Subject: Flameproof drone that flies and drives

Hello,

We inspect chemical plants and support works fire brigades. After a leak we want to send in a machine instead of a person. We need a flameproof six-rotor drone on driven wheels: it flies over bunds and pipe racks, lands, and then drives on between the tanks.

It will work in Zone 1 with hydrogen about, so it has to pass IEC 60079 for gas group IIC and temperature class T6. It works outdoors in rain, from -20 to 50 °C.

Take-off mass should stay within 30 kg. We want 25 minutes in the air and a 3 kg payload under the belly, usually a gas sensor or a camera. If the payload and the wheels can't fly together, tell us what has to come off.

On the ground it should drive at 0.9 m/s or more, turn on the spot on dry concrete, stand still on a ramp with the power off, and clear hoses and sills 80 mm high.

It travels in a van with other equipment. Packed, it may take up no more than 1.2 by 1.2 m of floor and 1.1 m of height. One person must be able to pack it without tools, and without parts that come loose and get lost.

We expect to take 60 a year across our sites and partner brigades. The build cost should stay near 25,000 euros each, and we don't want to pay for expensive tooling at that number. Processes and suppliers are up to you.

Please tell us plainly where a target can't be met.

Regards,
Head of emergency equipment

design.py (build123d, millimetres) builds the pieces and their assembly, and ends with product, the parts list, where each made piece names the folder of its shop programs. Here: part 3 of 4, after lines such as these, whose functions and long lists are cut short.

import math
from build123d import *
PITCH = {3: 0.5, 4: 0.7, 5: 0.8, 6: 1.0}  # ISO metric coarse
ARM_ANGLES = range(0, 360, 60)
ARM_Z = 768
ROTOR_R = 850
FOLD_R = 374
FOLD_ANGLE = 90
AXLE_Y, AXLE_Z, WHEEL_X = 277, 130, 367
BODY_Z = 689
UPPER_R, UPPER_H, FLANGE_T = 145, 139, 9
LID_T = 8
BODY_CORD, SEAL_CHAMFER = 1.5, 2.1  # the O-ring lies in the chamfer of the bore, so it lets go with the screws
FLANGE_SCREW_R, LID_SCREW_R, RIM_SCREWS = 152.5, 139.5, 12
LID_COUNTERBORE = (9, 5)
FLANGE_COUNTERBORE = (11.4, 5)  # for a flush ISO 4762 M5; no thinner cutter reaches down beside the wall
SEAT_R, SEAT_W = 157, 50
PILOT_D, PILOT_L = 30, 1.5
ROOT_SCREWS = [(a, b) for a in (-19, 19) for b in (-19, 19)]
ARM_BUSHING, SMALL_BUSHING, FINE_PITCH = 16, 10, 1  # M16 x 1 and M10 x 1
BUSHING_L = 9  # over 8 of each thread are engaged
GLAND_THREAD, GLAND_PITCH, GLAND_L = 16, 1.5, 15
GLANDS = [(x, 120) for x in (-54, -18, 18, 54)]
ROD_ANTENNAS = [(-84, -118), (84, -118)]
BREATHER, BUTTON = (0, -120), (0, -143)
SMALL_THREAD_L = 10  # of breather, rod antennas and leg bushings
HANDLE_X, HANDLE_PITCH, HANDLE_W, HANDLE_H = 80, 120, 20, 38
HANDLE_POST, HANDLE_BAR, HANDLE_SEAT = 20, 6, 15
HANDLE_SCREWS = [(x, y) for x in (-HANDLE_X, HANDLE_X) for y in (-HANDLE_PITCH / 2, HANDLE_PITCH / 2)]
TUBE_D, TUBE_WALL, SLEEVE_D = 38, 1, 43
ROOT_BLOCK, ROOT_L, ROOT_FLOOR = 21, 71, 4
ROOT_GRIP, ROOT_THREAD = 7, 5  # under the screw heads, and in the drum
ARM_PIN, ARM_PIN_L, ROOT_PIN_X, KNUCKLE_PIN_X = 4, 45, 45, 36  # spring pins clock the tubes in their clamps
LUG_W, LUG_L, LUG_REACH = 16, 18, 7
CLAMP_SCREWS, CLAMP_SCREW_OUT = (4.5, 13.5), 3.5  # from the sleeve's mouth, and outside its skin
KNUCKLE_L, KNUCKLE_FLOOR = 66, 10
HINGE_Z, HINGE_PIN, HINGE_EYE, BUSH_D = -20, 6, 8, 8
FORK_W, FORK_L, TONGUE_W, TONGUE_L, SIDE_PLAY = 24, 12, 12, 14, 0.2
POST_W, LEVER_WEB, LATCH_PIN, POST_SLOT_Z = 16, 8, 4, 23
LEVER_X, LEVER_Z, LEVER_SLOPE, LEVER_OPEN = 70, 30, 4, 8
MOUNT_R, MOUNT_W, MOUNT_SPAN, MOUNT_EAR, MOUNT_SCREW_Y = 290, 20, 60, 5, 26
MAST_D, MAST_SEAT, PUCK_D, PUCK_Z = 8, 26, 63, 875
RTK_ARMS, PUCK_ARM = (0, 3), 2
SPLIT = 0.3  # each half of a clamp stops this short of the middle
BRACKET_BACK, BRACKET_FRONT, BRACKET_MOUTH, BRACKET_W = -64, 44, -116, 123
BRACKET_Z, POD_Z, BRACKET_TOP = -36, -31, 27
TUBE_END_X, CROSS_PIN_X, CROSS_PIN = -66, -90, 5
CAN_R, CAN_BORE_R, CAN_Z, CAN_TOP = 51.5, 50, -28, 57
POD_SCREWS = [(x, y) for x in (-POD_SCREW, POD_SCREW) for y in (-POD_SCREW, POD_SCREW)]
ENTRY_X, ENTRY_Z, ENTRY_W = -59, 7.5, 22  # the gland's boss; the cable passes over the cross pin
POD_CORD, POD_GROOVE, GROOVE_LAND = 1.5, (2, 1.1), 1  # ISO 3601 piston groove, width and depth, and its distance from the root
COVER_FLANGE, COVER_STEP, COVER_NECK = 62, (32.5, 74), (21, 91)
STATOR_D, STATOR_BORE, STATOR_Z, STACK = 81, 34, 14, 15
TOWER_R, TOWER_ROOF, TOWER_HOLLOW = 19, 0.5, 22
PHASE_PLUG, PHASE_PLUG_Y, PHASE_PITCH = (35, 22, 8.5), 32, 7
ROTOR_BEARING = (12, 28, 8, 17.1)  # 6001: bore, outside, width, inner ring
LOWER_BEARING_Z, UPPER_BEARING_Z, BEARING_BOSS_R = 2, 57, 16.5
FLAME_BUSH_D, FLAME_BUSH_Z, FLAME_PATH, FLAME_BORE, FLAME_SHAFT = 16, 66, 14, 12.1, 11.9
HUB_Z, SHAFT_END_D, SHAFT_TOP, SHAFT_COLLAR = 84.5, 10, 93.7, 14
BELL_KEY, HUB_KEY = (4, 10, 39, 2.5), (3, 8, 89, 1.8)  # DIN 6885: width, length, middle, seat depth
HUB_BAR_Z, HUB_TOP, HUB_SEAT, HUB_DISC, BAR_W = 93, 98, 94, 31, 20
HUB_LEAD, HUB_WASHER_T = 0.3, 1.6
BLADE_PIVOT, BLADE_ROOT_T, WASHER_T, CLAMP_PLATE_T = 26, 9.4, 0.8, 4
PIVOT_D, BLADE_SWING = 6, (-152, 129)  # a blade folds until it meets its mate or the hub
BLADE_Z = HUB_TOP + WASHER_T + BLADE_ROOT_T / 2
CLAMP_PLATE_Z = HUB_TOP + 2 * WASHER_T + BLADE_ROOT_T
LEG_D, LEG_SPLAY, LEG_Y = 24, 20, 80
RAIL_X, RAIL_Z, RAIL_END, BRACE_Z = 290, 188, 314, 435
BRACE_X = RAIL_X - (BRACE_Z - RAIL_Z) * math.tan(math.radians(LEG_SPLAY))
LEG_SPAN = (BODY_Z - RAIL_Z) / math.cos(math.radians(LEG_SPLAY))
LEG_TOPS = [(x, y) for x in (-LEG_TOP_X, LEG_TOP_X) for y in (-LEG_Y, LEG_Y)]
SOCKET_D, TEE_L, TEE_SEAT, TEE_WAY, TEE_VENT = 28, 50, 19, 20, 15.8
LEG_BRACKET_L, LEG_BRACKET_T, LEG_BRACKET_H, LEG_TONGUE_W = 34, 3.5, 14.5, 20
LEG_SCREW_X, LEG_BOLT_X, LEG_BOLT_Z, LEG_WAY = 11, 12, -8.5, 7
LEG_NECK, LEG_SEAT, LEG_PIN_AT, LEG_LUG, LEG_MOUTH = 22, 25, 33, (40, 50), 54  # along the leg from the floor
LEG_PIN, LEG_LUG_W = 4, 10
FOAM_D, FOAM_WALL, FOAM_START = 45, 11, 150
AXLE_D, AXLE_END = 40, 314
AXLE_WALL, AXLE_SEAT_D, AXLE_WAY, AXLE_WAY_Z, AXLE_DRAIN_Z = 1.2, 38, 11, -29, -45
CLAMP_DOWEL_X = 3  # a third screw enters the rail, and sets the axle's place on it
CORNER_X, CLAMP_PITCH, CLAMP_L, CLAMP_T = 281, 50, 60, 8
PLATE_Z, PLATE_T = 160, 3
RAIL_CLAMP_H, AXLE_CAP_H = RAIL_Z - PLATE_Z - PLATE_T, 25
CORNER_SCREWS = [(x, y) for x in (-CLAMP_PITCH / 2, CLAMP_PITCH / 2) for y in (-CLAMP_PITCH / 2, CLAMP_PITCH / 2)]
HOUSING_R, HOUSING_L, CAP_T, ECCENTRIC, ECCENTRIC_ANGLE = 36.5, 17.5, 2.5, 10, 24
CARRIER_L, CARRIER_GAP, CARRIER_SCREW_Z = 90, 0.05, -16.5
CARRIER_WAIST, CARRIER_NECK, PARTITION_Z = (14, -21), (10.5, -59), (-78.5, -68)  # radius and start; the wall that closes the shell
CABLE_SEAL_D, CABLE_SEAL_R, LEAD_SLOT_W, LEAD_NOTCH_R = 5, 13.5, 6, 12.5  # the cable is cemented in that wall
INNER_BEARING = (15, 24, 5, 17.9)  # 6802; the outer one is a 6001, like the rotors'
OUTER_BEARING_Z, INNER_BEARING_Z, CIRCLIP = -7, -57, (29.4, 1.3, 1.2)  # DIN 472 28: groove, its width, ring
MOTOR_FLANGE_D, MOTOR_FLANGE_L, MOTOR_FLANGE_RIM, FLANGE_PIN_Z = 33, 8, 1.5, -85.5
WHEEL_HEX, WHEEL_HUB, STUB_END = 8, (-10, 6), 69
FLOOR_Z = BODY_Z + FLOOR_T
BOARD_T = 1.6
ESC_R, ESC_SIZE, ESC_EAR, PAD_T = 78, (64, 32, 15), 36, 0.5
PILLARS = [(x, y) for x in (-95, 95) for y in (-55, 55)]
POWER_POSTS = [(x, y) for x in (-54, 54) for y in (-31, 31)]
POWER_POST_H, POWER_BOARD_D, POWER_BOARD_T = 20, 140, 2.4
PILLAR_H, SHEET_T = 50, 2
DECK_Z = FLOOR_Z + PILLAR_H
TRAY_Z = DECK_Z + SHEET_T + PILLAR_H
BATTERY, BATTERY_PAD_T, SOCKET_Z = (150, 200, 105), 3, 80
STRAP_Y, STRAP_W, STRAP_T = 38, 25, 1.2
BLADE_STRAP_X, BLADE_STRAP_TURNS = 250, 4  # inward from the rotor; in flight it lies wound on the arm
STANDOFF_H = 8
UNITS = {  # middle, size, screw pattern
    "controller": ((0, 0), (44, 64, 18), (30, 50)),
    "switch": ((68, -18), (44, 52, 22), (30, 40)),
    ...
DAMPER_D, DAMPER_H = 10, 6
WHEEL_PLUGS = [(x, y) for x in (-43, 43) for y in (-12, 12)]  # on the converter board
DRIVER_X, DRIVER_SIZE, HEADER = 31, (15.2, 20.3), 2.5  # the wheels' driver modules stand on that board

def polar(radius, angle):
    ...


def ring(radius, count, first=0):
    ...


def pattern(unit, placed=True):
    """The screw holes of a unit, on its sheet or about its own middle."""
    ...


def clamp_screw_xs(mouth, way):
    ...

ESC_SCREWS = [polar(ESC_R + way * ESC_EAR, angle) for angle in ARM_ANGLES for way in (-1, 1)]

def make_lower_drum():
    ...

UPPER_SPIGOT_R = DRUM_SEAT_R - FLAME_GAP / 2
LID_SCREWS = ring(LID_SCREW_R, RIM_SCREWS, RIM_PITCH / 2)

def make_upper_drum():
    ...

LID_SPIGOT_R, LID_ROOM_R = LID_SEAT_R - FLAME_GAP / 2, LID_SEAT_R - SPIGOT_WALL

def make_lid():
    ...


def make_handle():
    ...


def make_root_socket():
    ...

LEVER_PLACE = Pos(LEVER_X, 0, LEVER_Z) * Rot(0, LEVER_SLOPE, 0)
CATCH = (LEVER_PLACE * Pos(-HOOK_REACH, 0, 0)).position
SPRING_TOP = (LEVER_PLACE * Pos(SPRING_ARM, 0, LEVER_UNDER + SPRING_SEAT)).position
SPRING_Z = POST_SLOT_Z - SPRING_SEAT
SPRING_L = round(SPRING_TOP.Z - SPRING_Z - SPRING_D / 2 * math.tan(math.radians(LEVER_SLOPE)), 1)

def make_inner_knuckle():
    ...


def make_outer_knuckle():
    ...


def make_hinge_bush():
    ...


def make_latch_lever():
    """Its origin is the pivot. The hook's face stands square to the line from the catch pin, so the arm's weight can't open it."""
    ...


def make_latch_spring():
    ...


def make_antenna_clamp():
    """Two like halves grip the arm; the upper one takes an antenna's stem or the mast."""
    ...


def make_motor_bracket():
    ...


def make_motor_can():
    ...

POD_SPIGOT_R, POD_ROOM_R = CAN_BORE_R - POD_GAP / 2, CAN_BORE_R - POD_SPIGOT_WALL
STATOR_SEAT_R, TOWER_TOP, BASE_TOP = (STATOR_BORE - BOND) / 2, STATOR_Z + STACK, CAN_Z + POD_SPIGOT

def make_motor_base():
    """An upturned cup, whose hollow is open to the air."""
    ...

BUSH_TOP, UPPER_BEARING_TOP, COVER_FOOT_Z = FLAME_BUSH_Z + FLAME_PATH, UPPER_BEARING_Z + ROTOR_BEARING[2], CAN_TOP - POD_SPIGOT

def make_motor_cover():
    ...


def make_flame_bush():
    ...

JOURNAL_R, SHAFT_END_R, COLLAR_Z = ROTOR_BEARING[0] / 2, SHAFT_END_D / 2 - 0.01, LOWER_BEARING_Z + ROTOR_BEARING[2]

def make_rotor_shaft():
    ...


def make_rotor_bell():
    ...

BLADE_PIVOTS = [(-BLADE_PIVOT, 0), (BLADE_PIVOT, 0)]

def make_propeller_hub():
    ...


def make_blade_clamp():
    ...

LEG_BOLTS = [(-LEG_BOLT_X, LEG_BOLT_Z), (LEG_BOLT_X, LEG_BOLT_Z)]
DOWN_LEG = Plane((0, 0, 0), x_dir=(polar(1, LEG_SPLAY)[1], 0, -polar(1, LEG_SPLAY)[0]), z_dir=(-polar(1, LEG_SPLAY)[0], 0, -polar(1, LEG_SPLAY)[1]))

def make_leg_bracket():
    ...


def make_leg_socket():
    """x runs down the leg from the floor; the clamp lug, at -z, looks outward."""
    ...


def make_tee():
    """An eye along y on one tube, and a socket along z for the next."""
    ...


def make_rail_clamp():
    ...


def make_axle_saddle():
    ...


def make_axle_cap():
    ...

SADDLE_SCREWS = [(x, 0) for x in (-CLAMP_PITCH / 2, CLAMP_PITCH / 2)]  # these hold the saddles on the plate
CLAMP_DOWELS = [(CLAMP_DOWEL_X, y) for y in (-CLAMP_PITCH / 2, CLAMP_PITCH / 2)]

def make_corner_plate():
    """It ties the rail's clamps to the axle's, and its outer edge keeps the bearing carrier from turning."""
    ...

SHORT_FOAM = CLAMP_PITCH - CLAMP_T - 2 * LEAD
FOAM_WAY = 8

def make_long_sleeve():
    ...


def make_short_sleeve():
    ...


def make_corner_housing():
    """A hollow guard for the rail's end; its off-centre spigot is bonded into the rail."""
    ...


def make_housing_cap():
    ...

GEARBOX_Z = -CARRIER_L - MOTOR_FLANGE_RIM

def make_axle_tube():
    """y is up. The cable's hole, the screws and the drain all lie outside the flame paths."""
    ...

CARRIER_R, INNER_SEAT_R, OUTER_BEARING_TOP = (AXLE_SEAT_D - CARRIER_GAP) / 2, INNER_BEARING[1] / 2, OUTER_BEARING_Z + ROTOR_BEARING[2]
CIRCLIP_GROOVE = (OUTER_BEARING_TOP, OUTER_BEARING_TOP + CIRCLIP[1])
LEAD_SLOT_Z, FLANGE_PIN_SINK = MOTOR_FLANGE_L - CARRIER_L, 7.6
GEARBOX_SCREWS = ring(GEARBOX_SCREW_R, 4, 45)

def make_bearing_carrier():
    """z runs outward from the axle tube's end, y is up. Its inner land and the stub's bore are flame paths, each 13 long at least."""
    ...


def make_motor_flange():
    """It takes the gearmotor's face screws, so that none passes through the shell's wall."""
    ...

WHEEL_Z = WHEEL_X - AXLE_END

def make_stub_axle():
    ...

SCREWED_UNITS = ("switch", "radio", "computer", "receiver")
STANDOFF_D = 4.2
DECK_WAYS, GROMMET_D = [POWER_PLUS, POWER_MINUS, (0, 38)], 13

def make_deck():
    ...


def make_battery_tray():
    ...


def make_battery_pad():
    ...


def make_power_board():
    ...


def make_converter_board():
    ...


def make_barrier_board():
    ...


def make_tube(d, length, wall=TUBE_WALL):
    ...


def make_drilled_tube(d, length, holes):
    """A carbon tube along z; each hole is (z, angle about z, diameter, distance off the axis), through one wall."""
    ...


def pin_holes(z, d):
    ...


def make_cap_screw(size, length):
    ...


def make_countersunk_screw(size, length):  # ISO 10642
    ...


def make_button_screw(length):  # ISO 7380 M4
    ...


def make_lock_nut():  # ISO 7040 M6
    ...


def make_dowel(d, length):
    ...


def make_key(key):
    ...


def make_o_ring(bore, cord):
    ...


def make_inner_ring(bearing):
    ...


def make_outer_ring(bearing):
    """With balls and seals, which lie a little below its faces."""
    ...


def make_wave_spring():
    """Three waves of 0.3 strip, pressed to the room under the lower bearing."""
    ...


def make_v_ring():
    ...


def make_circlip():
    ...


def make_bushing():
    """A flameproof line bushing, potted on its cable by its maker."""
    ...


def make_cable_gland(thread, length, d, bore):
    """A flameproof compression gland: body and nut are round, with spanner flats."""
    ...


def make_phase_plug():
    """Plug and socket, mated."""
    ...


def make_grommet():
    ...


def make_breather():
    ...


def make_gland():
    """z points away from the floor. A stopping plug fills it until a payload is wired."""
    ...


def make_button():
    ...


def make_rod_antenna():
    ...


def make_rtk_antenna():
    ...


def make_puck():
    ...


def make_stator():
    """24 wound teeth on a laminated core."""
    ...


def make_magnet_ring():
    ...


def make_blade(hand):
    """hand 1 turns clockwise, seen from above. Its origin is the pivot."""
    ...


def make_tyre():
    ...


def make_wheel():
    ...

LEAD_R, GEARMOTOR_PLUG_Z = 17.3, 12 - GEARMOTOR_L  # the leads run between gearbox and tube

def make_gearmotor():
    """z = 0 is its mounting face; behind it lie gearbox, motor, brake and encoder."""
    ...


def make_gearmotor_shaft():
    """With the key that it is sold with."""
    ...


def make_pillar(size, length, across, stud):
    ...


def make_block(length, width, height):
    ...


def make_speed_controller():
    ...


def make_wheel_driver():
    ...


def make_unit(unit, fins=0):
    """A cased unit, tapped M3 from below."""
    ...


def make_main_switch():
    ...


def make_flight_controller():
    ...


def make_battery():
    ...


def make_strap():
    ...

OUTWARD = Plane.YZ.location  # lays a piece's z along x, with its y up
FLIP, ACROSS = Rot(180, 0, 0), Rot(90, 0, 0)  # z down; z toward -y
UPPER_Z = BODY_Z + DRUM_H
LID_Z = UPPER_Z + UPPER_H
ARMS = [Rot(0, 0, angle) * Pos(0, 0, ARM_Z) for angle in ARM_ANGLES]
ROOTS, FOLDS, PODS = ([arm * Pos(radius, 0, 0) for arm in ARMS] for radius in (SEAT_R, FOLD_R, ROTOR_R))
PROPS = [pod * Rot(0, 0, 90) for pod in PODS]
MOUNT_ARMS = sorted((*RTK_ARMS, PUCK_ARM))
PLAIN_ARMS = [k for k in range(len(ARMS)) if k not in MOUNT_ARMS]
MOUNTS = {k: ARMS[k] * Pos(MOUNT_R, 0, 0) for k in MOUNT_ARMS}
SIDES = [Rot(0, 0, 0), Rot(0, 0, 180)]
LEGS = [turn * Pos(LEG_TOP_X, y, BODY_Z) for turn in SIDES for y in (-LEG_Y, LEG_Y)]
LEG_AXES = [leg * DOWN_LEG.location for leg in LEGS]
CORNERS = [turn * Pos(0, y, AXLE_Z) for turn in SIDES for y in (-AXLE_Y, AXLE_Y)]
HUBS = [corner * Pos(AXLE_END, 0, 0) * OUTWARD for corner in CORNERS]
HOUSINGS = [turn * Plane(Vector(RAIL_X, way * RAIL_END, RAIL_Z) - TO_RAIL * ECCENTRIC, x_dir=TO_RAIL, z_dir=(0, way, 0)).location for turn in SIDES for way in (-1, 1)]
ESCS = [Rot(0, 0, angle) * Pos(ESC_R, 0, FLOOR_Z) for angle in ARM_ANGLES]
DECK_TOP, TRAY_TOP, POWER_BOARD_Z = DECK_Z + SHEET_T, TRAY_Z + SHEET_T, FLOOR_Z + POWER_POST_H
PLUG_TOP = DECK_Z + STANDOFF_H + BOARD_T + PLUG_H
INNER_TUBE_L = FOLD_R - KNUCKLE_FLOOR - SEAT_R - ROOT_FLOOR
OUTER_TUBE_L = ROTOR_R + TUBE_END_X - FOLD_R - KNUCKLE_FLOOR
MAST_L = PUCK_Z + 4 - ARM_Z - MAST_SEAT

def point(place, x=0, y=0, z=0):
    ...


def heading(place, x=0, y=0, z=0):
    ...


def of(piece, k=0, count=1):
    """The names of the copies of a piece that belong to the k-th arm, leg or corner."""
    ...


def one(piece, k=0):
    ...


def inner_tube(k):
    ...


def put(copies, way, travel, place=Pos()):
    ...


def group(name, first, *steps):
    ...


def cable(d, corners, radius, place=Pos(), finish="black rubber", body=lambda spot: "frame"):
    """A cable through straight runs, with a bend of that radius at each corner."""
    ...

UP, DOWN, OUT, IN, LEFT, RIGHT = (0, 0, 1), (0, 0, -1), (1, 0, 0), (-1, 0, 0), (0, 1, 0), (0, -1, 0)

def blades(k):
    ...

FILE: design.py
def ladder_steps(s):
    """Rail, two legs and their brace, bonded in a jig."""
    turn, legs, tees = SIDES[s], (2 * s, 2 * s + 1), of("Tee", s, 5)
    brace = group(f"brace {s + 1}", one("Side brace", s), put(tees[4], LEFT, 90, turn), put(tees[2], RIGHT, 40, turn), put(tees[3], LEFT, 40, turn))
    return group(f"ladder {s + 1}", one("Rail", s), put(tees[0], RIGHT, 260, turn), put(tees[1], LEFT, 260, turn),
                 put(of("Leg", s, 2), IN, 40, LEG_AXES[2 * s]), brace, put(f"@brace {s + 1}", IN, 270, LEG_AXES[2 * s]),
                 put(of("Leg socket", s, 2), IN, 40, LEG_AXES[2 * s]),
                 *[put([one("Leg pin", k), one("Leg clamp screw", k)], RIGHT, 35, LEG_AXES[k]) for k in legs])


def drive_steps(k):
    hub = HUBS[k]
    stub = group(f"stub {k + 1}", one("Stub axle", k), put([one("Inner wheel bearing inner", k), one("Inner wheel bearing outer", k)], DOWN, 40, hub),
                 put([one("Outer wheel bearing inner", k), one("Outer wheel bearing outer", k)], UP, 80, hub))
    motor = group(f"gearmotor {k + 1}", [one("Wheel gearmotor", k), one("Gearmotor shaft", k)], put(one("Motor flange", k), UP, 25, hub), put(of("Gearmotor screw, thread lock", k, 4), UP, 25, hub))
    return group(f"drive {k + 1}", one("Bearing carrier", k), put(one("Cable seal", k), DOWN, 25, hub), stub, put(f"@stub {k + 1}", UP, 100, hub), put(one("Wheel circlip", k), UP, 75, hub), motor, put(f"@gearmotor {k + 1}", DOWN, 25, hub),
                 *[put(screw, way, 12, hub) for screw, way in zip(of("Motor flange screw, thread lock", k, 2), (OUT, IN))])


def corner_steps(k):
    """Saddles and lower clamps are screwed to their plate first, and come to the rail as one."""
    housing, clamps, screws = HOUSINGS[k], of("Rail clamp", k, 4), of("Corner plate screw", k, 4)
    seat = group(f"corner {k + 1}", one("Corner plate", k), put(of("Axle saddle", k, 2), DOWN, 10), put(screws[:2], UP, 12), put(clamps[2:], UP, 10), put(screws[2:], DOWN, 12))
    return [put(one("Long sleeve", k), UP, 170, housing), put(one("Short sleeve", k), UP, 70, housing), put(clamps[:2], UP, 20), put(one("Rail dowel screw", k), UP, 25),
            seat, put(f"@corner {k + 1}", DOWN, 30), put(of("Rail screw", k, 4), UP, 70), put(one("Corner housing", k), UP, 25, housing), put(one("Housing cap", k), UP, 10, housing)]


AXLE_ENDS = ((0, 3), (1, 2))  # the corners of each axle
RANGE6, RANGE4 = range(6), range(4)


def arm_cable(k):
    """Three phases and the bonding core in one sheath. It passes under the root's pin and over the others, and snakes in the outer tube to feed the fold."""
    low, floor, past = -1.4, FLOOR_Z + PAD_T + ESC_SIZE[2] - ARM_Z, ENTRY_Z
    snake = [(458 + 42 * i, 0, z) for i, z in enumerate((-20, 24, -24, 24, -24, 24, -20))]
    way = [(104, 0, floor), (104, 0, low), (172, 0, low), (192, 0, -past), (305, 0, -past), (326, 0, past), (428, 0, past), *snake, (740, 0, past), (ROTOR_R - CAN_BORE_R, 0, past)]
    return cable(9, way, 27, ARMS[k], body=lambda spot: f"arm {k + 1}" if spot.X > FOLD_R else "frame")


def phase_leads(k):
    """From the gland to the plug, and from its socket to the windings."""
    z, end, leads = BASE_TOP + PHASE_PLUG[2] / 2, PHASE_PLUG[0] / 2, []
    for i in (-1, 0, 1):
        y = PHASE_PLUG_Y + i * PHASE_PITCH
        leads += [[(-CAN_BORE_R, 3 * i, ENTRY_Z), (-39 - 2 * i, 3 * i, ENTRY_Z - 2), (-33 - 2 * i, 20 + 3 * i, z), (-26, y, z), (-end, y, z)], [(end, y, z), (28, y, z), (*polar(33, 20 + 12 * i), STATOR_Z - 3)]]
    return [cable(3, way, 9.1, PODS[k], body=lambda spot: f"arm {k + 1}") for way in leads]


def antenna_run(k, end):
    """From inside the drum, along the inner tube and up to what the arm carries."""
    return [point(ARMS[k], *spot) for spot in ((130, 0, 4.7), (MOUNT_R, 0, 4.7), (MOUNT_R, 0, end))]


def wheel_cable(k):
    """Eight cores from the converter board down a leg, round its pin, along the rail, and through the carrier's wall."""
    x, y, _ = point(LEGS[k])
    sx, sy, z = math.copysign(1, x), math.copysign(1, y), PLUG_TOP + 14
    plug = (sx * WHEEL_PLUGS[-1][0], UNITS["converter"][0][1] + sy * WHEEL_PLUGS[-1][1])
    drum = [(*plug, PLUG_TOP), (*plug, z), *([(x, y, z)] if y > 0 else [(sx * 75, 70, z), (sx * 118, 70, z - 26), (sx * 134, 0, z - 48), (x, y, z - 48)]), (x, y, BODY_Z - LEG_BRACKET_T)]
    leg = [point(LEG_AXES[k], along, 0, aside) for along, aside in ((12, 0), (20, 0), (28, 5), (38, 5), (52, 0), (LEG_SPAN, 0))]
    axle = [point(HUBS[k], 0, *spot) for spot in ((RAIL_Z - AXLE_Z, RAIL_X - AXLE_END), (16.8, RAIL_X - AXLE_END), (16.8, -59), (CABLE_SEAL_R, -65), (CABLE_SEAL_R, PARTITION_Z[0]))]
    return cable(4, [*drum, *leg, *axle], 12.1)


def gearmotor_leads(k):
    """That cable's cores inside the shell: to the motor, the encoder and the brake."""
    ways = [[(x, CABLE_SEAL_R, PARTITION_Z[0]), (x, CABLE_SEAL_R, PARTITION_Z[0] - 3), (x, LEAD_R, GEARBOX_Z + 3), (x, LEAD_R, GEARBOX_Z + GEARMOTOR_PLUG_Z)] for x in (-1.5, 0, 1.5)]
    return [cable(1.5, way, 6, HUBS[k], finish) for way, finish in zip(ways, (RED, "#808080 rubber", "black rubber"))]


BLACK, ORANGE, CARBON, RED = "#2b2b2d anodised aluminium", "#ff7a1e anodised aluminium", "#252527 plastic", "red rubber"


def made(name, material, finish, **more):
    return {name: {"folder": name.lower().replace(" ", "_"), "material": material, "finish": finish, **more}}


def bought(name, what, finish=None, material=None, grams=None, **more):
    words = {"bought": what, "finish": finish, "material": material, "grams": grams, **more}
    return {name: {word: value for word, value in words.items() if value is not None}}


def carbon(name, d, length, holes=False):
    return bought(name, f"carbon fibre tube {d} x {d - 2 * TUBE_WALL}, cut to {length:.0f}" + " and drilled by its supplier" * holes, CARBON, "carbon fibre", round(math.pi * (d - TUBE_WALL) * TUBE_WALL * length * 0.00155))


def thread(male, d, pitch, start, end, spot=(0, 0)):
    return {"male": male, "d": d, "pitch": pitch, "from": [*spot, start], "to": [*spot, end]}


def unit_threads(unit):
    return [thread(False, 3, PITCH[3], 0, 8, spot) for spot in pattern(unit, placed=False)]


def pillar_threads(size, length, stud):
    return [thread(True, size, PITCH[size], 0, -stud), thread(False, size, PITCH[size], length, length - 2 * size - 1)]


if __name__ == "__main__":
    m3 = {length: make_cap_screw(3, length) for length in (8, 10, 16, 20)}
    m4 = {length: make_cap_screw(4, length) for length in (12, 16, 20, 30, 35, 60)}
    rotor_inner, rotor_outer = make_inner_ring(ROTOR_BEARING), make_outer_ring(ROTOR_BEARING)
    latch_pin = make_dowel(LATCH_PIN, POST_W)
    leg_l, side_brace_l, cross_brace_l = LEG_SPAN - LEG_SEAT - TEE_SEAT, 2 * (LEG_Y - TEE_SEAT), 2 * (BRACE_X - TEE_SEAT)
    inner_holes = pin_holes(ROOT_PIN_X - ROOT_FLOOR, ARM_PIN) + pin_holes(INNER_TUBE_L + KNUCKLE_FLOOR - KNUCKLE_PIN_X, ARM_PIN)
    outer_holes = pin_holes(KNUCKLE_PIN_X - KNUCKLE_FLOOR, ARM_PIN) + pin_holes(OUTER_TUBE_L + CROSS_PIN_X - TUBE_END_X, CROSS_PIN)
    rail_holes = [(RAIL_END + way * y, *hole) for way in (-1, 1) for y, *hole in (
        (LEG_Y, 270 - LEG_SPLAY, FOAM_WAY, 0), (AXLE_Y, 90, FOAM_WAY, 0), (AXLE_Y + CLAMP_PITCH / 2, 270, 3.2, CORNER_X + CLAMP_DOWEL_X - RAIL_X))]
    seal_nest = SEAL_CHAMFER * (1 - math.sqrt(0.5))  # from the O-ring's middle to the spigot and to the flange
    pod_groove_z = GROOVE_LAND + POD_GROOVE[0] / 2
    clamp_z = -SLEEVE_D / 2 - CLAMP_SCREW_OUT

    def each(piece, places):
        return [place * piece for place in places]

    def at(spots, z, turn=Pos()):
        return [Pos(x, y, z) * turn for x, y in spots]

    def on(places, *steps):
        return [place * step for place in places for step in steps]

    def clamp_screws(mouth, way):
        return [Pos(x, -LUG_W / 2, clamp_z) * ACROSS for x in clamp_screw_xs(mouth, way)]

    def body_seal(spigot_r):
        return Pos(0, 0, -seal_nest) * make_o_ring(round(2 * (spigot_r + seal_nest) - BODY_CORD, 1), BODY_CORD)

    def unit_at(unit, z):
        return Pos(*UNITS[unit][0], z)

    tees = [Pos(RAIL_X, y, RAIL_Z) * Rot(0, -LEG_SPLAY, 0) for y in (-LEG_Y, LEG_Y)]
    tees += [Plane((BRACE_X, y, BRACE_Z), x_dir=DOWN_LEG.z_dir, z_dir=(0, -y, 0)).location for y in (-LEG_Y, LEG_Y)]
    tees += [Pos(BRACE_X, 0, BRACE_Z) * Rot(0, -90, 0)]
    rail_clamps = [Pos(CORNER_X, y, RAIL_Z - AXLE_Z) * turn for turn in (Pos(), FLIP) for y in (-CLAMP_PITCH / 2, CLAMP_PITCH / 2)]
    axle_clamps = [Pos(CORNER_X + x, 0, 0) * Rot(0, 0, 90) for x in (-CLAMP_PITCH / 2, CLAMP_PITCH / 2)]
    corner_screws = [(CORNER_X + x, y) for x, y in CORNER_SCREWS]
    blade_places = [Rot(0, 0, angle) * Pos(BLADE_PIVOT, 0, BLADE_Z) for angle in (180, 0)]

    assembly = Compound(children=[
        Pos(0, 0, BODY_Z) * make_lower_drum(),  # Lower drum-1
        Pos(0, 0, UPPER_Z) * make_upper_drum(),  # Upper drum-1
        Pos(0, 0, LID_Z) * make_lid(),  # Lid-1
        Pos(0, 0, UPPER_Z) * body_seal(UPPER_SPIGOT_R),  # Drum O-ring-1
        Pos(0, 0, LID_Z) * body_seal(LID_SPIGOT_R),  # Lid O-ring-1
        *each(make_cap_screw(5, 12), at(ring(FLANGE_SCREW_R, RIM_SCREWS), UPPER_Z + FLANGE_T - FLANGE_COUNTERBORE[1])),  # Flange screw
        *each(make_cap_screw(5, 12), at(LID_SCREWS, LID_Z + LID_T - LID_COUNTERBORE[1])),  # Lid screw
        *each(make_handle(), at([(-HANDLE_X, 0), (HANDLE_X, 0)], LID_Z + LID_T, Rot(0, 0, 90))),  # Handle
        *each(make_cap_screw(6, 25), at(HANDLE_SCREWS, LID_Z + LID_T + HANDLE_SEAT)),  # Handle screw
        *each(make_gland(), at(GLANDS, BODY_Z, FLIP)),  # Cable gland
        *each(make_rod_antenna(), at(ROD_ANTENNAS, BODY_Z, FLIP)),  # Rod antenna
        Pos(*BREATHER, FLOOR_Z) * make_breather(),  # Breather-1
        Pos(*BUTTON, BODY_Z) * FLIP * make_button(),  # Power button-1
        *each(make_cable_gland(SMALL_BUSHING, SMALL_THREAD_L, 14, 4.4), at(LEG_TOPS, FLOOR_Z)),  # Leg bushing

        *each(make_bushing(), on(ROOTS, Pos(-PILOT_L, 0, 0) * OUTWARD)),  # Arm bushing
        *each(make_root_socket(), ROOTS),  # Root socket
        *each(m4[12], on(ROOTS, *[OUTWARD * place for place in at(ROOT_SCREWS, ROOT_GRIP)])),  # Root screw, thread lock
        *each(make_drilled_tube(TUBE_D, INNER_TUBE_L, inner_holes), on([ROOTS[k] for k in PLAIN_ARMS], Pos(ROOT_FLOOR, 0, 0) * OUTWARD)),  # Inner arm tube
        *each(make_drilled_tube(TUBE_D, INNER_TUBE_L, [*inner_holes, (MOUNT_R - SEAT_R - ROOT_FLOOR, 90, 6, 0)]), on([ROOTS[k] for k in MOUNT_ARMS], Pos(ROOT_FLOOR, 0, 0) * OUTWARD)),  # Antenna arm tube

        *each(m3[16], on(ARMS, *clamp_screws(SEAT_R + ROOT_L, -1), *clamp_screws(FOLD_R - KNUCKLE_L, 1))),  # Inner clamp screw
        *each(make_inner_knuckle(), FOLDS),  # Inner knuckle
        *each(make_dowel(HINGE_PIN, FORK_W), on(FOLDS, Pos(0, FORK_W / 2, HINGE_Z) * ACROSS)),  # Hinge pin
        *each(latch_pin, on(FOLDS, Pos(CATCH.X, POST_W / 2, CATCH.Z) * ACROSS)),  # Catch pin
        *each(make_outer_knuckle(), FOLDS),  # Outer knuckle
        *each(make_hinge_bush(), on(FOLDS, Pos(0, -TONGUE_W / 2, HINGE_Z) * Rot(-90, 0, 0))),  # Hinge bush
        *each(m3[16], on(FOLDS, *clamp_screws(KNUCKLE_L, -1))),  # Knuckle screw
        *each(make_latch_lever(), on(FOLDS, LEVER_PLACE)),  # Latch lever
        *each(latch_pin, on(FOLDS, Pos(LEVER_X, POST_W / 2, LEVER_Z) * ACROSS)),  # Lever pin
        *each(make_latch_spring(), on(FOLDS, Pos(SPRING_TOP.X, 0, SPRING_Z))),  # Latch spring
        *each(make_drilled_tube(TUBE_D, OUTER_TUBE_L, outer_holes), on(FOLDS, Pos(KNUCKLE_FLOOR, 0, 0) * OUTWARD)),  # Outer arm tube
        *each(make_tube(TUBE_D + 2 * BLADE_STRAP_TURNS * STRAP_T, STRAP_W, BLADE_STRAP_TURNS * STRAP_T), on(PODS, Pos(-BLADE_STRAP_X, 0, 0) * OUTWARD)),  # Blade strap
        *each(make_tube(ARM_PIN, ARM_PIN_L, 0.8), on(ARMS, *[Pos(x, ARM_PIN_L / 2, 0) * ACROSS for x in (SEAT_R + ROOT_PIN_X, FOLD_R - KNUCKLE_PIN_X, FOLD_R + KNUCKLE_PIN_X)])),  # Arm pin
        *each(make_antenna_clamp(), on(MOUNTS.values(), Pos(), FLIP)),  # Antenna clamp
        *each(m3[10], on(MOUNTS.values(), *[turn * Pos(0, MOUNT_SCREW_Y, SPLIT + MOUNT_EAR) for turn in (Pos(), FLIP)])),  # Antenna screw
        *each(make_tube(6.2, MAST_SEAT - TUBE_D / 2 + TUBE_WALL, 1.7), on(MOUNTS.values(), Pos(0, 0, TUBE_D / 2 - TUBE_WALL))),  # Antenna grommet
        *each(make_rtk_antenna(), [MOUNTS[k] for k in RTK_ARMS]),  # RTK antenna
        MOUNTS[PUCK_ARM] * Pos(0, 0, MAST_SEAT) * make_tube(MAST_D, MAST_L),  # Mast-1
        Pos(*polar(MOUNT_R, ARM_ANGLES[PUCK_ARM]), PUCK_Z) * make_puck(),  # Satellite puck-1

        *each(make_motor_bracket(), PODS),  # Motor bracket
        *each(m3[16], on(PODS, *clamp_screws(BRACKET_MOUTH, 1))),  # Bracket screw
        *each(make_tube(CROSS_PIN, ARM_PIN_L, 1), on(PODS, Pos(CROSS_PIN_X, ARM_PIN_L / 2, 0) * ACROSS)),  # Bracket pin
        *each(make_motor_base(), PODS),  # Motor base
        *each(make_motor_can(), PODS),  # Motor can
        *each(make_motor_cover(), PODS),  # Motor cover
        *each(make_o_ring(round(2 * (POD_SPIGOT_R - POD_GROOVE[1]) - 0.3, 1), POD_CORD), on(PODS, Pos(0, 0, CAN_Z + pod_groove_z), Pos(0, 0, CAN_TOP - pod_groove_z))),  # Pod O-ring
        *each(m4[16], on(PODS, *at(POD_SCREWS, BRACKET_Z, FLIP))),  # Base screw, thread lock
        *each(m4[12], on(PODS, *at(POD_SCREWS, COVER_FLANGE))),  # Cover screw, thread lock
        *each(make_cable_gland(ARM_BUSHING, BUSHING_L, 20, 9.6), on(PODS, Pos(ENTRY_X, 0, ENTRY_Z) * Rot(0, -90, 0))),  # Pod bushing
        *each(make_phase_plug(), on(PODS, Pos(0, PHASE_PLUG_Y, BASE_TOP))),  # Phase plug
        *each(make_stator(), on(PODS, Pos(0, 0, STATOR_Z))),  # Motor stator
        *each(make_wave_spring(), on(PODS, Pos(0, 0, TOWER_ROOF))),  # Wave spring
        *each(make_flame_bush(), on(PODS, Pos(0, 0, FLAME_BUSH_Z))),  # Flame bush
        *each(rotor_outer, on(PODS, Pos(0, 0, LOWER_BEARING_Z))),  # Lower bearing outer
        *each(rotor_inner, on(PODS, Pos(0, 0, LOWER_BEARING_Z))),  # Lower bearing inner
        *each(rotor_outer, on(PODS, Pos(0, 0, UPPER_BEARING_Z))),  # Upper bearing outer
        *each(rotor_inner, on(PODS, Pos(0, 0, UPPER_BEARING_Z))),  # Upper bearing inner
        *each(make_rotor_shaft(), PROPS),  # Rotor shaft
        *each(make_key(BELL_KEY), on(PROPS, Pos(JOURNAL_R - BELL_KEY[3], 0, BELL_KEY[2]))),  # Bell key
        *each(make_rotor_bell(), PROPS),  # Rotor bell
        *each(make_magnet_ring(), on(PROPS, Pos(0, 0, STATOR_Z - 1))),  # Motor rotor
        *each(make_v_ring(), on(PROPS, Pos(0, 0, BUSH_TOP))),  # V-ring
        *each(make_key(HUB_KEY), on(PROPS, Pos(SHAFT_END_D / 2 - HUB_KEY[3], 0, HUB_KEY[2]))),  # Hub key
        *each(make_propeller_hub(), PROPS),  # Propeller hub
        *each(make_tube(12, HUB_WASHER_T, 3.85), on(PROPS, Pos(0, 0, HUB_SEAT))),  # Hub washer
        *each(make_button_screw(10), on(PROPS, Pos(0, 0, HUB_SEAT + HUB_WASHER_T))),  # Hub screw, thread lock
        # Neighbouring propellers have opposite hands, so that their torques cancel
        *each(make_blade(1), on(PROPS[::2], *blade_places)),  # Propeller blade CW
        *each(make_blade(-1), on(PROPS[1::2], *blade_places)),  # Propeller blade CCW
        *each(make_tube(PIVOT_D, CLAMP_PLATE_Z - HUB_TOP - 0.2, 0.9), on(PROPS, *at(BLADE_PIVOTS, HUB_TOP))),  # Blade sleeve
        *each(make_tube(16, WASHER_T, 4.9), on(PROPS, *at(BLADE_PIVOTS, HUB_TOP), *at(BLADE_PIVOTS, CLAMP_PLATE_Z - WASHER_T))),  # Blade washer
        *each(make_blade_clamp(), on(PROPS, Pos(0, 0, CLAMP_PLATE_Z))),  # Blade clamp
        *each(m4[20], on(PROPS, *at(BLADE_PIVOTS, CLAMP_PLATE_Z + CLAMP_PLATE_T))),  # Blade screw, thread lock

        *each(make_leg_bracket(), LEGS),  # Leg bracket
        *each(make_countersunk_screw(4, 10), on(LEGS, *at([(-LEG_SCREW_X, 0), (LEG_SCREW_X, 0)], 0.1 - LEG_BRACKET_T, FLIP))),  # Leg bracket screw
        *each(make_tube(LEG_WAY + 0.2, LEG_BRACKET_T, 1.2), on(LEGS, Pos(0, 0, -LEG_BRACKET_T))),  # Leg grommet
        *each(m4[30], on(LEGS, *[Pos(x, -SOCKET_D / 2, z) * ACROSS for x, z in LEG_BOLTS])),  # Leg bolt
        *each(make_leg_socket(), LEG_AXES),  # Leg socket
        *each(m3[10], on(LEG_AXES, Pos(sum(LEG_LUG) / 2, -LEG_LUG_W / 2, -SOCKET_D / 2 - CLAMP_SCREW_OUT) * ACROSS)),  # Leg clamp screw
        *each(make_tube(LEG_PIN, SOCKET_D, 0.8), on(LEG_AXES, Pos(LEG_PIN_AT, SOCKET_D / 2, 0) * ACROSS)),  # Leg pin
        *each(make_drilled_tube(LEG_D, leg_l, pin_holes(LEG_PIN_AT - LEG_SEAT, LEG_PIN)), on(LEG_AXES, Pos(LEG_SEAT, 0, 0) * OUTWARD)),  # Leg
        *each(make_tee(), on(SIDES, *tees)),  # Tee
        *each(make_tube(LEG_D, side_brace_l), on(SIDES, Pos(BRACE_X, side_brace_l / 2, BRACE_Z) * ACROSS)),  # Side brace
        Pos(-cross_brace_l / 2, 0, BRACE_Z) * OUTWARD * make_tube(LEG_D, cross_brace_l),  # Cross brace-1
        *each(make_drilled_tube(LEG_D, 2 * RAIL_END, rail_holes), on(SIDES, Pos(RAIL_X, -RAIL_END, RAIL_Z) * Rot(-90, 0, 0))),  # Rail
        *each(make_long_sleeve(), on(SIDES, *[Pos(RAIL_X, way * FOAM_START, RAIL_Z) * Rot(-90 * way, 0, 0) for way in (-1, 1)])),  # Long sleeve
        *each(make_short_sleeve(), on(CORNERS, Pos(RAIL_X, SHORT_FOAM / 2, RAIL_Z - AXLE_Z) * ACROSS)),  # Short sleeve
        *each(make_rail_clamp(), on(CORNERS, *rail_clamps)),  # Rail clamp
        *each(make_corner_plate(), on(CORNERS, Pos(CORNER_X, 0, PLATE_Z - AXLE_Z))),  # Corner plate
        *each(make_axle_saddle(), on(CORNERS, *axle_clamps)),  # Axle saddle
        *each(make_axle_cap(), on(on(CORNERS, *axle_clamps), FLIP)),  # Axle cap
        *each(m4[60], on(CORNERS, *at(corner_screws, RAIL_Z - AXLE_Z + RAIL_CLAMP_H))),  # Rail screw
        *each(m4[35], on(CORNERS, *at(corner_screws, -AXLE_CAP_H, FLIP))),  # Axle screw
        *each(m3[8], on(on(CORNERS, Pos(CORNER_X, 0, PLATE_Z - AXLE_Z)), *at(SADDLE_SCREWS, PLATE_T), *at(CLAMP_DOWELS, 0, FLIP))),  # Corner plate screw
        *each(m3[20], on(SIDES, *at([(CORNER_X + CLAMP_DOWEL_X, way * (AXLE_Y + CLAMP_PITCH / 2)) for way in (-1, 1)], RAIL_Z + RAIL_CLAMP_H))),  # Rail dowel screw
        *each(make_corner_housing(), HOUSINGS),  # Corner housing
        *each(make_housing_cap(), on(HOUSINGS, Pos(0, 0, HOUSING_L))),  # Housing cap
        *each(make_axle_tube(), on(CORNERS[:2], OUTWARD)),  # Axle tube
        *each(make_tube(AXLE_WAY + 0.2, 2, 1), on(HUBS, Pos(0, AXLE_D / 2 + 1, AXLE_WAY_Z) * ACROSS)),  # Axle grommet
        *each(make_bearing_carrier(), HUBS),  # Bearing carrier
        *each(make_tube(CABLE_SEAL_D - 0.04, PARTITION_Z[1] - PARTITION_Z[0], 0.45), on(HUBS, Pos(0, CABLE_SEAL_R, PARTITION_Z[0]))),  # Cable seal
        *each(make_button_screw(6), on(HUBS, *[Rot(0, 0, angle) * Pos(0, -AXLE_D / 2, CARRIER_SCREW_Z) * ACROSS for angle in (0, 180)])),  # Carrier screw, thread lock
        *each(make_motor_flange(), HUBS),  # Motor flange
        *each(make_countersunk_screw(3, 8), on(HUBS, *[Rot(0, 0, angle) * Pos(CARRIER_R - FLANGE_PIN_SINK / 2 + 1.12 * 3, 0, FLANGE_PIN_Z) * OUTWARD for angle in (0, 180)])),  # Motor flange screw, thread lock
        *each(make_gearmotor(), on(HUBS, Pos(0, 0, GEARBOX_Z))),  # Wheel gearmotor
        *each(make_gearmotor_shaft(), on(HUBS, Pos(0, 0, GEARBOX_Z))),  # Gearmotor shaft
        *each(m3[16], on(HUBS, *at(GEARBOX_SCREWS, LEAD_SLOT_Z))),  # Gearmotor screw, thread lock
        *each(make_outer_ring(INNER_BEARING), on(HUBS, Pos(0, 0, INNER_BEARING_Z))),  # Inner wheel bearing outer
        *each(make_inner_ring(INNER_BEARING), on(HUBS, Pos(0, 0, INNER_BEARING_Z))),  # Inner wheel bearing inner
        *each(rotor_outer, on(HUBS, Pos(0, 0, OUTER_BEARING_Z))),  # Outer wheel bearing outer
        *each(rotor_inner, on(HUBS, Pos(0, 0, OUTER_BEARING_Z))),  # Outer wheel bearing inner
        *each(make_circlip(), on(HUBS, Pos(0, 0, CIRCLIP_GROOVE[1] - CIRCLIP[2]))),  # Wheel circlip
        *each(make_stub_axle(), HUBS),  # Stub axle
        *each(make_wheel(), on(HUBS, Pos(0, 0, WHEEL_Z))),  # Wheel
        *each(make_tyre(), on(HUBS, Pos(0, 0, WHEEL_Z))),  # Tyre
        *each(make_tube(12, 1.6, 2.8), on(HUBS, Pos(0, 0, WHEEL_Z + WHEEL_HUB[1]))),  # Wheel washer
        *each(make_lock_nut(), on(HUBS, Pos(0, 0, WHEEL_Z + WHEEL_HUB[1] + 1.6))),  # Wheel nut

        *each(make_block(ESC_SIZE[0] - 2, ESC_SIZE[1], PAD_T), ESCS),  # Thermal pad
        *each(make_speed_controller(), ESCS),  # Speed controller
        *each(m3[8], at(ESC_SCREWS, FLOOR_Z + 2)),  # Controller screw, thread lock
        *each(make_pillar(3, POWER_POST_H, 5.5, 6), at(POWER_POSTS, FLOOR_Z)),  # Board post
        Pos(0, 0, POWER_BOARD_Z) * make_power_board(),  # Power board-1
        *each(m3[8], at(POWER_POSTS, POWER_BOARD_Z + POWER_BOARD_T)),  # Power board screw
        *each(make_pillar(5, PILLAR_H, 10, 7), at(PILLARS, FLOOR_Z)),  # Lower pillar
        Pos(0, 0, DECK_Z) * make_deck(),  # Deck-1
        *each(make_grommet(), at(DECK_WAYS, DECK_Z)),  # Deck grommet
        *each(make_pillar(5, PILLAR_H, 10, 10), at(PILLARS, DECK_TOP)),  # Upper pillar
        *each(make_tube(DAMPER_D, DAMPER_H, 3), at(pattern("controller"), DECK_TOP)),  # Damper
        unit_at("controller", DECK_TOP + DAMPER_H) * make_flight_controller(),  # Flight controller-1
        unit_at("switch", DECK_TOP) * make_main_switch(),  # Main switch-1
        unit_at("radio", DECK_TOP) * make_unit("radio", 9),  # Mesh radio-1
        unit_at("computer", DECK_TOP) * make_unit("computer", 8),  # Edge computer-1
        unit_at("receiver", DECK_TOP) * make_unit("receiver"),  # RTK receiver-1
        *each(m3[8], at([spot for unit in SCREWED_UNITS for spot in pattern(unit)], DECK_Z, FLIP)),  # Unit screw, thread lock
        *each(make_tube(STANDOFF_D, STANDOFF_H, 0.6), at(pattern("converter"), DECK_Z) + at(pattern("barrier"), TRAY_Z)),  # Standoff
        unit_at("converter", DECK_Z + STANDOFF_H) * make_converter_board(),  # Converter board-1
        *each(make_wheel_driver(), on([unit_at("converter", DECK_Z + STANDOFF_H + BOARD_T)], Pos(-DRIVER_X, 0, 0), Pos(DRIVER_X, 0, 0))),  # Wheel driver
        unit_at("barrier", TRAY_Z + STANDOFF_H) * make_barrier_board(),  # Barrier board-1
        *each(m3[8], at(pattern("converter"), DECK_Z + STANDOFF_H + BOARD_T) + at(pattern("barrier"), TRAY_Z + STANDOFF_H + BOARD_T)),  # Board screw
        Pos(0, 0, TRAY_Z) * make_battery_tray(),  # Battery tray-1
        *each(make_cap_screw(5, 10), at(PILLARS, TRAY_TOP)),  # Tray screw
        unit_at("fuse", TRAY_TOP) * make_unit("fuse"),  # Main fuse-1
        *each(m3[8], at(pattern("fuse"), TRAY_Z, FLIP)),  # Fuse screw
        Pos(0, 0, TRAY_TOP) * make_battery_pad(),  # Battery pad-1
        Pos(0, 0, TRAY_TOP + BATTERY_PAD_T) * make_battery(),  # Battery-1
        *each(make_strap(), at([(0, -STRAP_Y), (0, STRAP_Y)], TRAY_Z)),  # Battery strap
    ])

    STRONG, PLAIN, STEEL = "aluminium 7075-T6", "aluminium 6061-T6", "blackened steel"
    MOTOR = "frameless outer-rotor brushless motor 8115, 100 rpm/V, 44.4 V 1500 W, sensorless, insulation class H"
    GEARMOTOR = "geared DC motor 32 mm, 48 V 70 W, planetary 100:1, 80 rpm, 6 N m, with spring-applied brake 24 V 3 W and Hall encoder"
    WHEEL = "spoked aluminium wheel with airless conductive tyre 260 x 82 of cellular polyurethane rubber, 0.42 g/cm3"
    pieces = {}
    for entry in (
            made("Lower drum", STRONG, BLACK), made("Upper drum", STRONG, ORANGE), made("Lid", STRONG, BLACK), made("Handle", PLAIN, BLACK),
            made("Root socket", STRONG, BLACK), made("Inner knuckle", STRONG, BLACK), made("Outer knuckle", STRONG, BLACK), made("Latch lever", STRONG, BLACK),
            made("Hinge bush", "phosphor bronze", "bronze"), made("Latch spring", "stainless steel 304", "stainless steel"), made("Antenna clamp", PLAIN, BLACK),
            made("Motor bracket", PLAIN, ORANGE), made("Motor base", PLAIN, BLACK), made("Motor can", "aluminium 6063-T6", BLACK), made("Motor cover", PLAIN, ORANGE),
            made("Flame bush", "phosphor bronze", "bronze"), made("Rotor shaft", "stainless steel 420", "stainless steel"), made("Rotor bell", PLAIN, BLACK),
            made("Propeller hub", STRONG, BLACK), made("Blade clamp", STRONG, BLACK),
            made("Leg bracket", PLAIN, BLACK), made("Leg socket", PLAIN, BLACK), made("Tee", PLAIN, BLACK),
            made("Long sleeve", "foam", "black foam"), made("Short sleeve", "foam", "black foam"),
            made("Rail clamp", PLAIN, BLACK), made("Corner plate", PLAIN, BLACK), made("Axle saddle", PLAIN, BLACK), made("Axle cap", PLAIN, BLACK),
            made("Corner housing", PLAIN, BLACK), made("Housing cap", PLAIN, BLACK),
            made("Axle tube", PLAIN, BLACK), made("Bearing carrier", PLAIN, BLACK), made("Motor flange", PLAIN, BLACK), made("Stub axle", "stainless steel 420", "stainless steel"),
            made("Deck", "aluminium 5052-H32", "aluminium"), made("Battery tray", "aluminium 5052-H32", "aluminium"), made("Battery pad", "foam", "black foam"),
            *[made(name, "FR4", "green") for name in ("Power board", "Converter board", "Barrier board")],

            carbon("Mast", MAST_D, MAST_L), carbon("Side brace", LEG_D, side_brace_l), carbon("Cross brace", LEG_D, cross_brace_l),
            *[carbon(*tube, holes=True) for tube in (("Inner arm tube", TUBE_D, INNER_TUBE_L), ("Antenna arm tube", TUBE_D, INNER_TUBE_L), ("Outer arm tube", TUBE_D, OUTER_TUBE_L),
                                                     ("Leg", LEG_D, leg_l), ("Rail", LEG_D, 2 * RAIL_END))],
            *[bought(f"Propeller blade {hand}", f"folding propeller blade 30 x 11 {hand}, antistatic carbon composite", "#4a4a4c plastic", "carbon fibre", 48) for hand in ("CW", "CCW")],
            bought("Motor stator", MOTOR, "copper", "steel", 250), bought("Motor rotor", MOTOR, "steel", "steel", 105),
            bought("Wheel gearmotor", GEARMOTOR, "steel", "steel", 410, threads=[thread(False, 3, PITCH[3], 0, -8, spot) for spot in GEARBOX_SCREWS]), bought("Gearmotor shaft", GEARMOTOR, "steel", "steel", 13),
            bought("Wheel", WHEEL, "aluminium", "aluminium", 425), bought("Tyre", WHEEL, "#333335 rubber", "rubber", 800),
            *[bought(f"{where} bearing {part}", "BEARING 6001") for where in ("Lower", "Upper") for part in ("inner", "outer")],
            *[bought(f"Outer wheel bearing {part}", "sealed ball bearing 6001-2RS, 12 x 28 x 8", "steel", "steel") for part in ("inner", "outer")],
            *[bought(f"Inner wheel bearing {part}", "BEARING 6802") for part in ("inner", "outer")],
            bought("Wheel circlip", "retaining ring DIN 472 28 x 1.2", "stainless steel", "stainless spring steel 301", 1.8, flexible=True),
            bought("Wave spring", "wave spring washer for a 28 mm bearing, 60 N, free height 3", "steel", "spring steel", 0.4, flexible=True),
            bought("V-ring", "V-ring seal V-12A, NBR", "black rubber", "rubber NBR", 1),
            *[bought(name, f"O-ring {bore} x 1.5, NBR 70, stretched 2%", "black rubber", "rubber NBR", grams) for name, bore, grams in (("Drum O-ring", 288, 2), ("Lid O-ring", 262, 1.8), ("Pod O-ring", 96, 0.7))],
            bought("Bell key", "parallel key DIN 6885 A 4 x 4 x 10", "steel", "steel", 1.2), bought("Hub key", "parallel key DIN 6885 A 3 x 3 x 8", "steel", "steel", 0.5),
            *[bought(name, f"spring pin ISO 8752 {size}", "stainless steel", "stainless steel", grams) for name, size, grams in (("Bracket pin", "5 x 45", 4.4), ("Arm pin", "4 x 45", 2.8), ("Leg pin", "4 x 28", 2))],
            bought("Hinge pin", "dowel pin ISO 8734 6 x 24, hardened stainless", "stainless steel", "stainless steel 420", 5.2),
            bought("Catch pin", "ISO2338 4x16", "stainless steel"), bought("Lever pin", "ISO2338 4x16", "stainless steel"),
            bought("Lid screw", "ISO4762 M5x12 12.9", "zinc flake steel"), bought("Rail screw", "ISO4762 M4x60", "stainless steel"), bought("Rail dowel screw", "ISO4762 M3x20", "stainless steel"),
            bought("Handle screw", "ISO4762 M6x25", "stainless steel"),
            *[bought(name, what, STEEL) for name, what in (  # all are set with medium thread lock
                ("Flange screw", "ISO4762 M5x12 12.9 with thread lock"), ("Root screw, thread lock", "ISO4762 M4x12"), ("Inner clamp screw", "ISO4762 M3x16"), ("Knuckle screw", "ISO4762 M3x16"), ("Bracket screw", "ISO4762 M3x16"),
                ("Antenna screw", "ISO4762 M3x10"), ("Base screw, thread lock", "ISO4762 M4x16 12.9"), ("Cover screw, thread lock", "ISO4762 M4x12 12.9"), ("Hub screw, thread lock", "ISO7380 M4x10"), ("Blade screw, thread lock", "ISO4762 M4x20"),
                ("Leg bracket screw", "ISO10642 M4x10"), ("Leg bolt", "ISO4762 M4x30"), ("Leg clamp screw", "ISO4762 M3x10"), ("Axle screw", "ISO4762 M4x35"),
                ("Corner plate screw", "ISO4762 M3x8"), ("Carrier screw, thread lock", "ISO7380 M4x6"), ("Gearmotor screw, thread lock", "ISO4762 M3x16"), ("Motor flange screw, thread lock", "ISO10642 M3x8"),
                ("Controller screw, thread lock", "ISO4762 M3x8"), ("Power board screw", "ISO4762 M3x8"),
                ("Unit screw, thread lock", "ISO4762 M3x8"), ("Board screw", "ISO4762 M3x8"), ("Tray screw", "ISO4762 M5x10"), ("Fuse screw", "ISO4762 M3x8"))],
            bought("Hub washer", "heavy washer DIN 7349 M4, hardened", "zinc steel", "steel", 1.2),
            bought("Blade washer", "PTFE thrust washer 6.2 x 16 x 0.8", "black plastic", "PTFE", 0.3), bought("Blade sleeve", "spacer sleeve 4.2 x 6 x 10.8", "stainless steel", "stainless steel", 1.2),
            bought("Wheel washer", "ISO7089 M6"), bought("Wheel nut", "ISO7040 M6"), bought("Standoff", "STANDOFF M3x8"),
            bought("Board post", "hexagon spacer M3 x 20, male-female", "aluminium", "aluminium", 1.5, threads=pillar_threads(3, POWER_POST_H, 6)),
            bought("Lower pillar", "hexagon spacer M5 x 50, male-female, stud 7", "aluminium", "aluminium", 11, threads=pillar_threads(5, PILLAR_H, 7)),
            bought("Upper pillar", "hexagon spacer M5 x 50, male-female, stud 10", "aluminium", "aluminium", 11, threads=pillar_threads(5, PILLAR_H, 10)),
            bought("Cable gland", "flameproof cable gland M16 x 1.5 with stopping plug", "chrome", "nickel-plated brass", 70, threads=[thread(True, GLAND_THREAD, GLAND_PITCH, 0, -GLAND_L)]),
            bought("Power button", "flameproof piezo push button M16 x 1.5, 60 V 0.2 A", "#2b2b2d anodised aluminium", "aluminium", 10, threads=[thread(True, GLAND_THREAD, GLAND_PITCH, 0, -GLAND_L)]),
            bought("Arm bushing", "flameproof line bushing M16 x 1, potted on its cable, 690 V 40 A", "nickel", "nickel-plated brass", 17, threads=[thread(True, ARM_BUSHING, FINE_PITCH, 0, -BUSHING_L)]),
            bought("Pod bushing", "flameproof compression gland M16 x 1 for 9 mm cable", "nickel", "nickel-plated brass", 28, threads=[thread(True, ARM_BUSHING, FINE_PITCH, 0, -BUSHING_L)]),
            bought("Leg bushing", "flameproof compression gland M10 x 1 for 4 mm cable", "nickel", "nickel-plated brass", 14, threads=[thread(True, SMALL_BUSHING, FINE_PITCH, 0, -SMALL_THREAD_L)]),
            bought("Phase plug", "keyed three-pole connector MR60, 30 A, 60 A peak, mated pair", "#e8c020 plastic", "plastic", 10),
            bought("Breather", "sintered flameproof breather vent M10 x 1", "stainless steel", "stainless steel", 12, threads=[thread(True, SMALL_BUSHING, FINE_PITCH, 0, -SMALL_THREAD_L)]),
            bought("Rod antenna", "rod antenna 1.4 GHz with sealed bulkhead M10 x 1", "#2b2b2d plastic", "plastic", 24, threads=[thread(True, SMALL_BUSHING, FINE_PITCH, 0, -SMALL_THREAD_L)]),
            bought("RTK antenna", "helical RTK antenna", "#2b2b2d plastic", "plastic", 28), bought("Satellite puck", "GNSS and compass puck, 5 V", "#dcdcdc plastic", "plastic", 40),
            bought("Speed controller", "brushless speed controller (ESC) 12S 80 A with CAN", "#202022 paint", "aluminium", 62),
            bought("Wheel driver", "dual DC motor driver module DRV8262, 60 V 2 x 3.3 A, current limit set to 2.5 A", "#1c5a34 plastic", "FR4", 3),
            bought("Thermal pad", "self-adhesive thermal pad 62 x 32 x 0.5", "#8fb4d8 rubber", "silicone", 3), bought("Damper", "silicone gel damper 10 x 6, self-adhesive", "#4a7fc8 rubber", "silicone", 0.6),
            bought("Deck grommet", "cable grommet 10 x 13 x 2, EPDM", "black rubber", "rubber EPDM", 0.6),
            bought("Cable seal", "rubber cable sleeve 5 x 4, neoprene, cut to 10.5 and cemented with epoxy inside and out", "black rubber", "rubber", 0.1),
            bought("Axle grommet", "rubber cable sleeve 11.2 x 9.2, EPDM, cut to 2", "black rubber", "rubber EPDM", 0.1),
            bought("Leg grommet", "rubber cable sleeve 7.2 x 4.8, EPDM, cut to 3.5", "black rubber", "rubber EPDM", 0.1),
            bought("Antenna grommet", "rubber cable sleeve 6.2 x 2.8, EPDM, cut to 8", "black rubber", "rubber EPDM", 0.2),
            bought("Flight controller", "flight controller with IMU and barometer, 5 V 2.5 W", "#e0701e plastic", "plastic", 70),
            bought("Main switch", "solid-state main switch 60 V 250 A with precharge, a fused auxiliary output, and inputs for a push button and a remote stop", "#b02020 paint", "aluminium", 120, threads=unit_threads("switch")),
            bought("Mesh radio", "mesh radio, 24 V 10 W", "#404348 paint", "aluminium", 95, threads=unit_threads("radio")),
            bought("Edge computer", "edge computer, 24 V 15 W", "#606468 paint", "aluminium", 150, threads=unit_threads("computer")),
            bought("RTK receiver", "dual-antenna RTK receiver, 5 V 1 W", "#2a4a80 paint", "aluminium", 25, threads=unit_threads("receiver")),
            bought("Main fuse", "bolt-down fuse ISO 8820-5 SF51, 70 V 200 A, in covered holder", "black plastic", "plastic", 80, threads=unit_threads("fuse")),
            bought("Battery", "lithium battery pack 12S 44.4 V 32 Ah with protection board (BMS) and thermistor", "#3c5a8a plastic", "plastic", 5800),
            bought("Blade strap", "conductive hook-and-loop strap 25 x 540, silver-plated, inner end bonded to the arm", "black fabric", "fabric", 12, flexible=True),
            bought("Battery strap", "hook-and-loop battery strap 25 mm", "black fabric", "fabric", 12, flexible=True)):
        pieces.update(entry)

    bodies, joins, joints, stops, springs, drives = {"frame": []}, [], [], [], [], []

    for k in RANGE6:
        arm, latch, rotor, fold = f"arm {k + 1}", f"latch {k + 1}", f"rotor {k + 1}", f"fold {k + 1}"
        bodies[arm] = [*(one(piece, k) for piece in ("Outer knuckle", "Hinge bush", "Lever pin", "Latch spring", "Outer arm tube", "Blade strap", "Motor bracket", "Bracket pin", "Motor base", "Motor can", "Motor cover",
                                                     "Pod bushing", "Phase plug", "Motor stator", "Wave spring", "Flame bush", "Lower bearing outer", "Upper bearing outer")), of("Arm pin", k, 3)[2],
                       *of("Knuckle screw", k, 2), *of("Bracket screw", k, 2), *of("Pod O-ring", k, 2), *of("Base screw, thread lock", k, 4), *of("Cover screw, thread lock", k, 4)]
        bodies[latch] = of("Latch lever", k)
        bodies[rotor] = [*(one(piece, k) for piece in ("Rotor shaft", "Lower bearing inner", "Upper bearing inner", "Bell key", "Rotor bell", "Motor rotor", "V-ring", "Hub key", "Propeller hub",
                                                       "Hub washer", "Hub screw, thread lock", "Blade clamp")), *of("Blade sleeve", k, 2), *of("Blade washer", k, 4), *of("Blade screw, thread lock", k, 2)]
        joins += [[inner_tube(k), one(piece, k), "clamp"] for piece in ("Root socket", "Inner knuckle")]
        joins += [[pin, one(piece, k), "press"] for pin, piece in zip(of("Arm pin", k, 3), ("Root socket", "Inner knuckle", "Outer knuckle"))]
        joins += [[one(a, k), one(b, k), how] for a, b, how in (
            ("Outer arm tube", "Outer knuckle", "clamp"), ("Outer arm tube", "Motor bracket", "clamp"), ("Blade strap", "Outer arm tube", "glue"), ("Bracket pin", "Motor bracket", "press"),
            ("Hinge pin", "Inner knuckle", "press"), ("Catch pin", "Inner knuckle", "press"), ("Lever pin", "Outer knuckle", "press"), ("Hinge bush", "Outer knuckle", "press"),
            ("Motor stator", "Motor base", "glue"), ("Motor rotor", "Rotor bell", "glue"), ("Phase plug", "Motor base", "glue"), ("Flame bush", "Motor cover", "press"),
            ("Lower bearing inner", "Rotor shaft", "press"), ("Upper bearing inner", "Rotor shaft", "press"), ("V-ring", "Rotor shaft", "press"))]
        joints += [
            {"name": fold, "type": "hinge", "on": "frame", "moves": arm, "at": point(FOLDS[k], z=HINGE_Z), "axis": heading(ARMS[k], *LEFT), "range": [0, FOLD_ANGLE],
             "after": {latch: LEVER_OPEN}, "holds_by": [one("Latch lever", k), one("Catch pin", k)]},  # let down by hand, the arm hangs on its heel
            {"name": latch, "type": "hinge", "on": arm, "moves": latch, "at": point(FOLDS[k], LEVER_X, 0, LEVER_Z), "axis": heading(ARMS[k], *LEFT), "range": [0, LEVER_OPEN]},
            {"name": rotor, "type": "hinge", "on": arm, "moves": rotor, "at": point(PODS[k], z=UPPER_BEARING_Z), "axis": [0, 0, 1 if k % 2 else -1]}]
        for i, blade in enumerate(blades(k)):
            pivot = f"blade {2 * k + i + 1}"
            bodies[pivot] = [blade]
            joints.append({"name": pivot, "type": "hinge", "on": rotor, "moves": pivot, "at": point(PROPS[k], *BLADE_PIVOTS[i], BLADE_Z), "axis": [0, 0, -1 if k % 2 else 1],
                           "range": list(BLADE_SWING), "holds_by": [of("Blade washer", k, 4)[i], blade]})
        stops += [{"joint": fold, "at": angle, "between": [one("Outer knuckle", k), one("Inner knuckle", k)]} for angle in (0, FOLD_ANGLE)]
        stops += [{"joint": latch, "at": angle, "between": [one("Latch lever", k), one(piece, k)]} for angle, piece in ((0, "Catch pin"), (LEVER_OPEN, "Outer knuckle"))]
        springs.append({"copy": one("Latch spring", k), "from": [arm, point(FOLDS[k], SPRING_TOP.X, 0, SPRING_Z)], "to": [latch, point(FOLDS[k], SPRING_TOP.X, 0, SPRING_Z + SPRING_L)]})
        drives.append({"joint": rotor, "by": [one("Motor stator", k), one("Motor rotor", k)], "rated": 2.2, "peak": 3.3, "speed": 3800 * 6})
    for k in RANGE4:
        wheel, side_tees = f"wheel {k + 1}", of("Tee", k // 2, 5)
        bodies[wheel] = [one(piece, k) for piece in ("Stub axle", "Gearmotor shaft", "Inner wheel bearing inner", "Outer wheel bearing inner", "Wheel", "Tyre", "Wheel washer", "Wheel nut")]
        rail = one("Rail", k // 2)
        joins += [[one(a, k), one(b, k), how] for a, b, how in (
            ("Leg", "Leg socket", "clamp"), ("Leg pin", "Leg socket", "press"), ("Leg grommet", "Leg bracket", "press"), ("Wheel circlip", "Bearing carrier", "snap"), ("Cable seal", "Bearing carrier", "glue"),
            ("Inner wheel bearing inner", "Stub axle", "press"), ("Outer wheel bearing inner", "Stub axle", "press"))]
        joins += [[a, b, "glue"] for a, b in (
            (side_tees[k % 2], rail), (side_tees[k % 2], one("Leg", k)), (side_tees[2 + k % 2], one("Leg", k)), (side_tees[2 + k % 2], one("Side brace", k // 2)),
            (one("Corner housing", k), rail), (one("Housing cap", k), one("Corner housing", k)), (one("Damper", k), "Deck-1"), (one("Damper", k), "Flight controller-1"))]
        joins += [[one("Long sleeve", k), rail, "press"], [one("Short sleeve", k), rail, "press"], [one("Standoff", k), "Deck-1", "press"], [one("Standoff", k + 4), "Battery tray-1", "press"]]
        joints.append({"name": wheel, "type": "hinge", "on": "frame", "moves": wheel, "at": point(HUBS[k], z=OUTER_BEARING_Z), "axis": [-1, 0, 0]})
        drives.append({"joint": wheel, "by": [one("Wheel gearmotor", k), one("Gearmotor shaft", k)], "rated": 6, "peak": 9, "speed": 75 * 6, "brake": True})
    joins += [[one("Axle grommet", k), one("Axle tube", i), "press"] for i, ends in enumerate(AXLE_ENDS) for k in ends]
    joins += [[one("Tee", 5 * s + 4), tube, "glue"] for s in (0, 1) for tube in (one("Side brace", s), "Cross brace-1")]
    joins += [[one("RTK antenna", i), one("Antenna clamp", 2 * MOUNT_ARMS.index(k)), "glue"] for i, k in enumerate(RTK_ARMS)]
    joins += [[half, inner_tube(k), "clamp"] for i, k in enumerate(MOUNT_ARMS) for half in of("Antenna clamp", i, 2)]
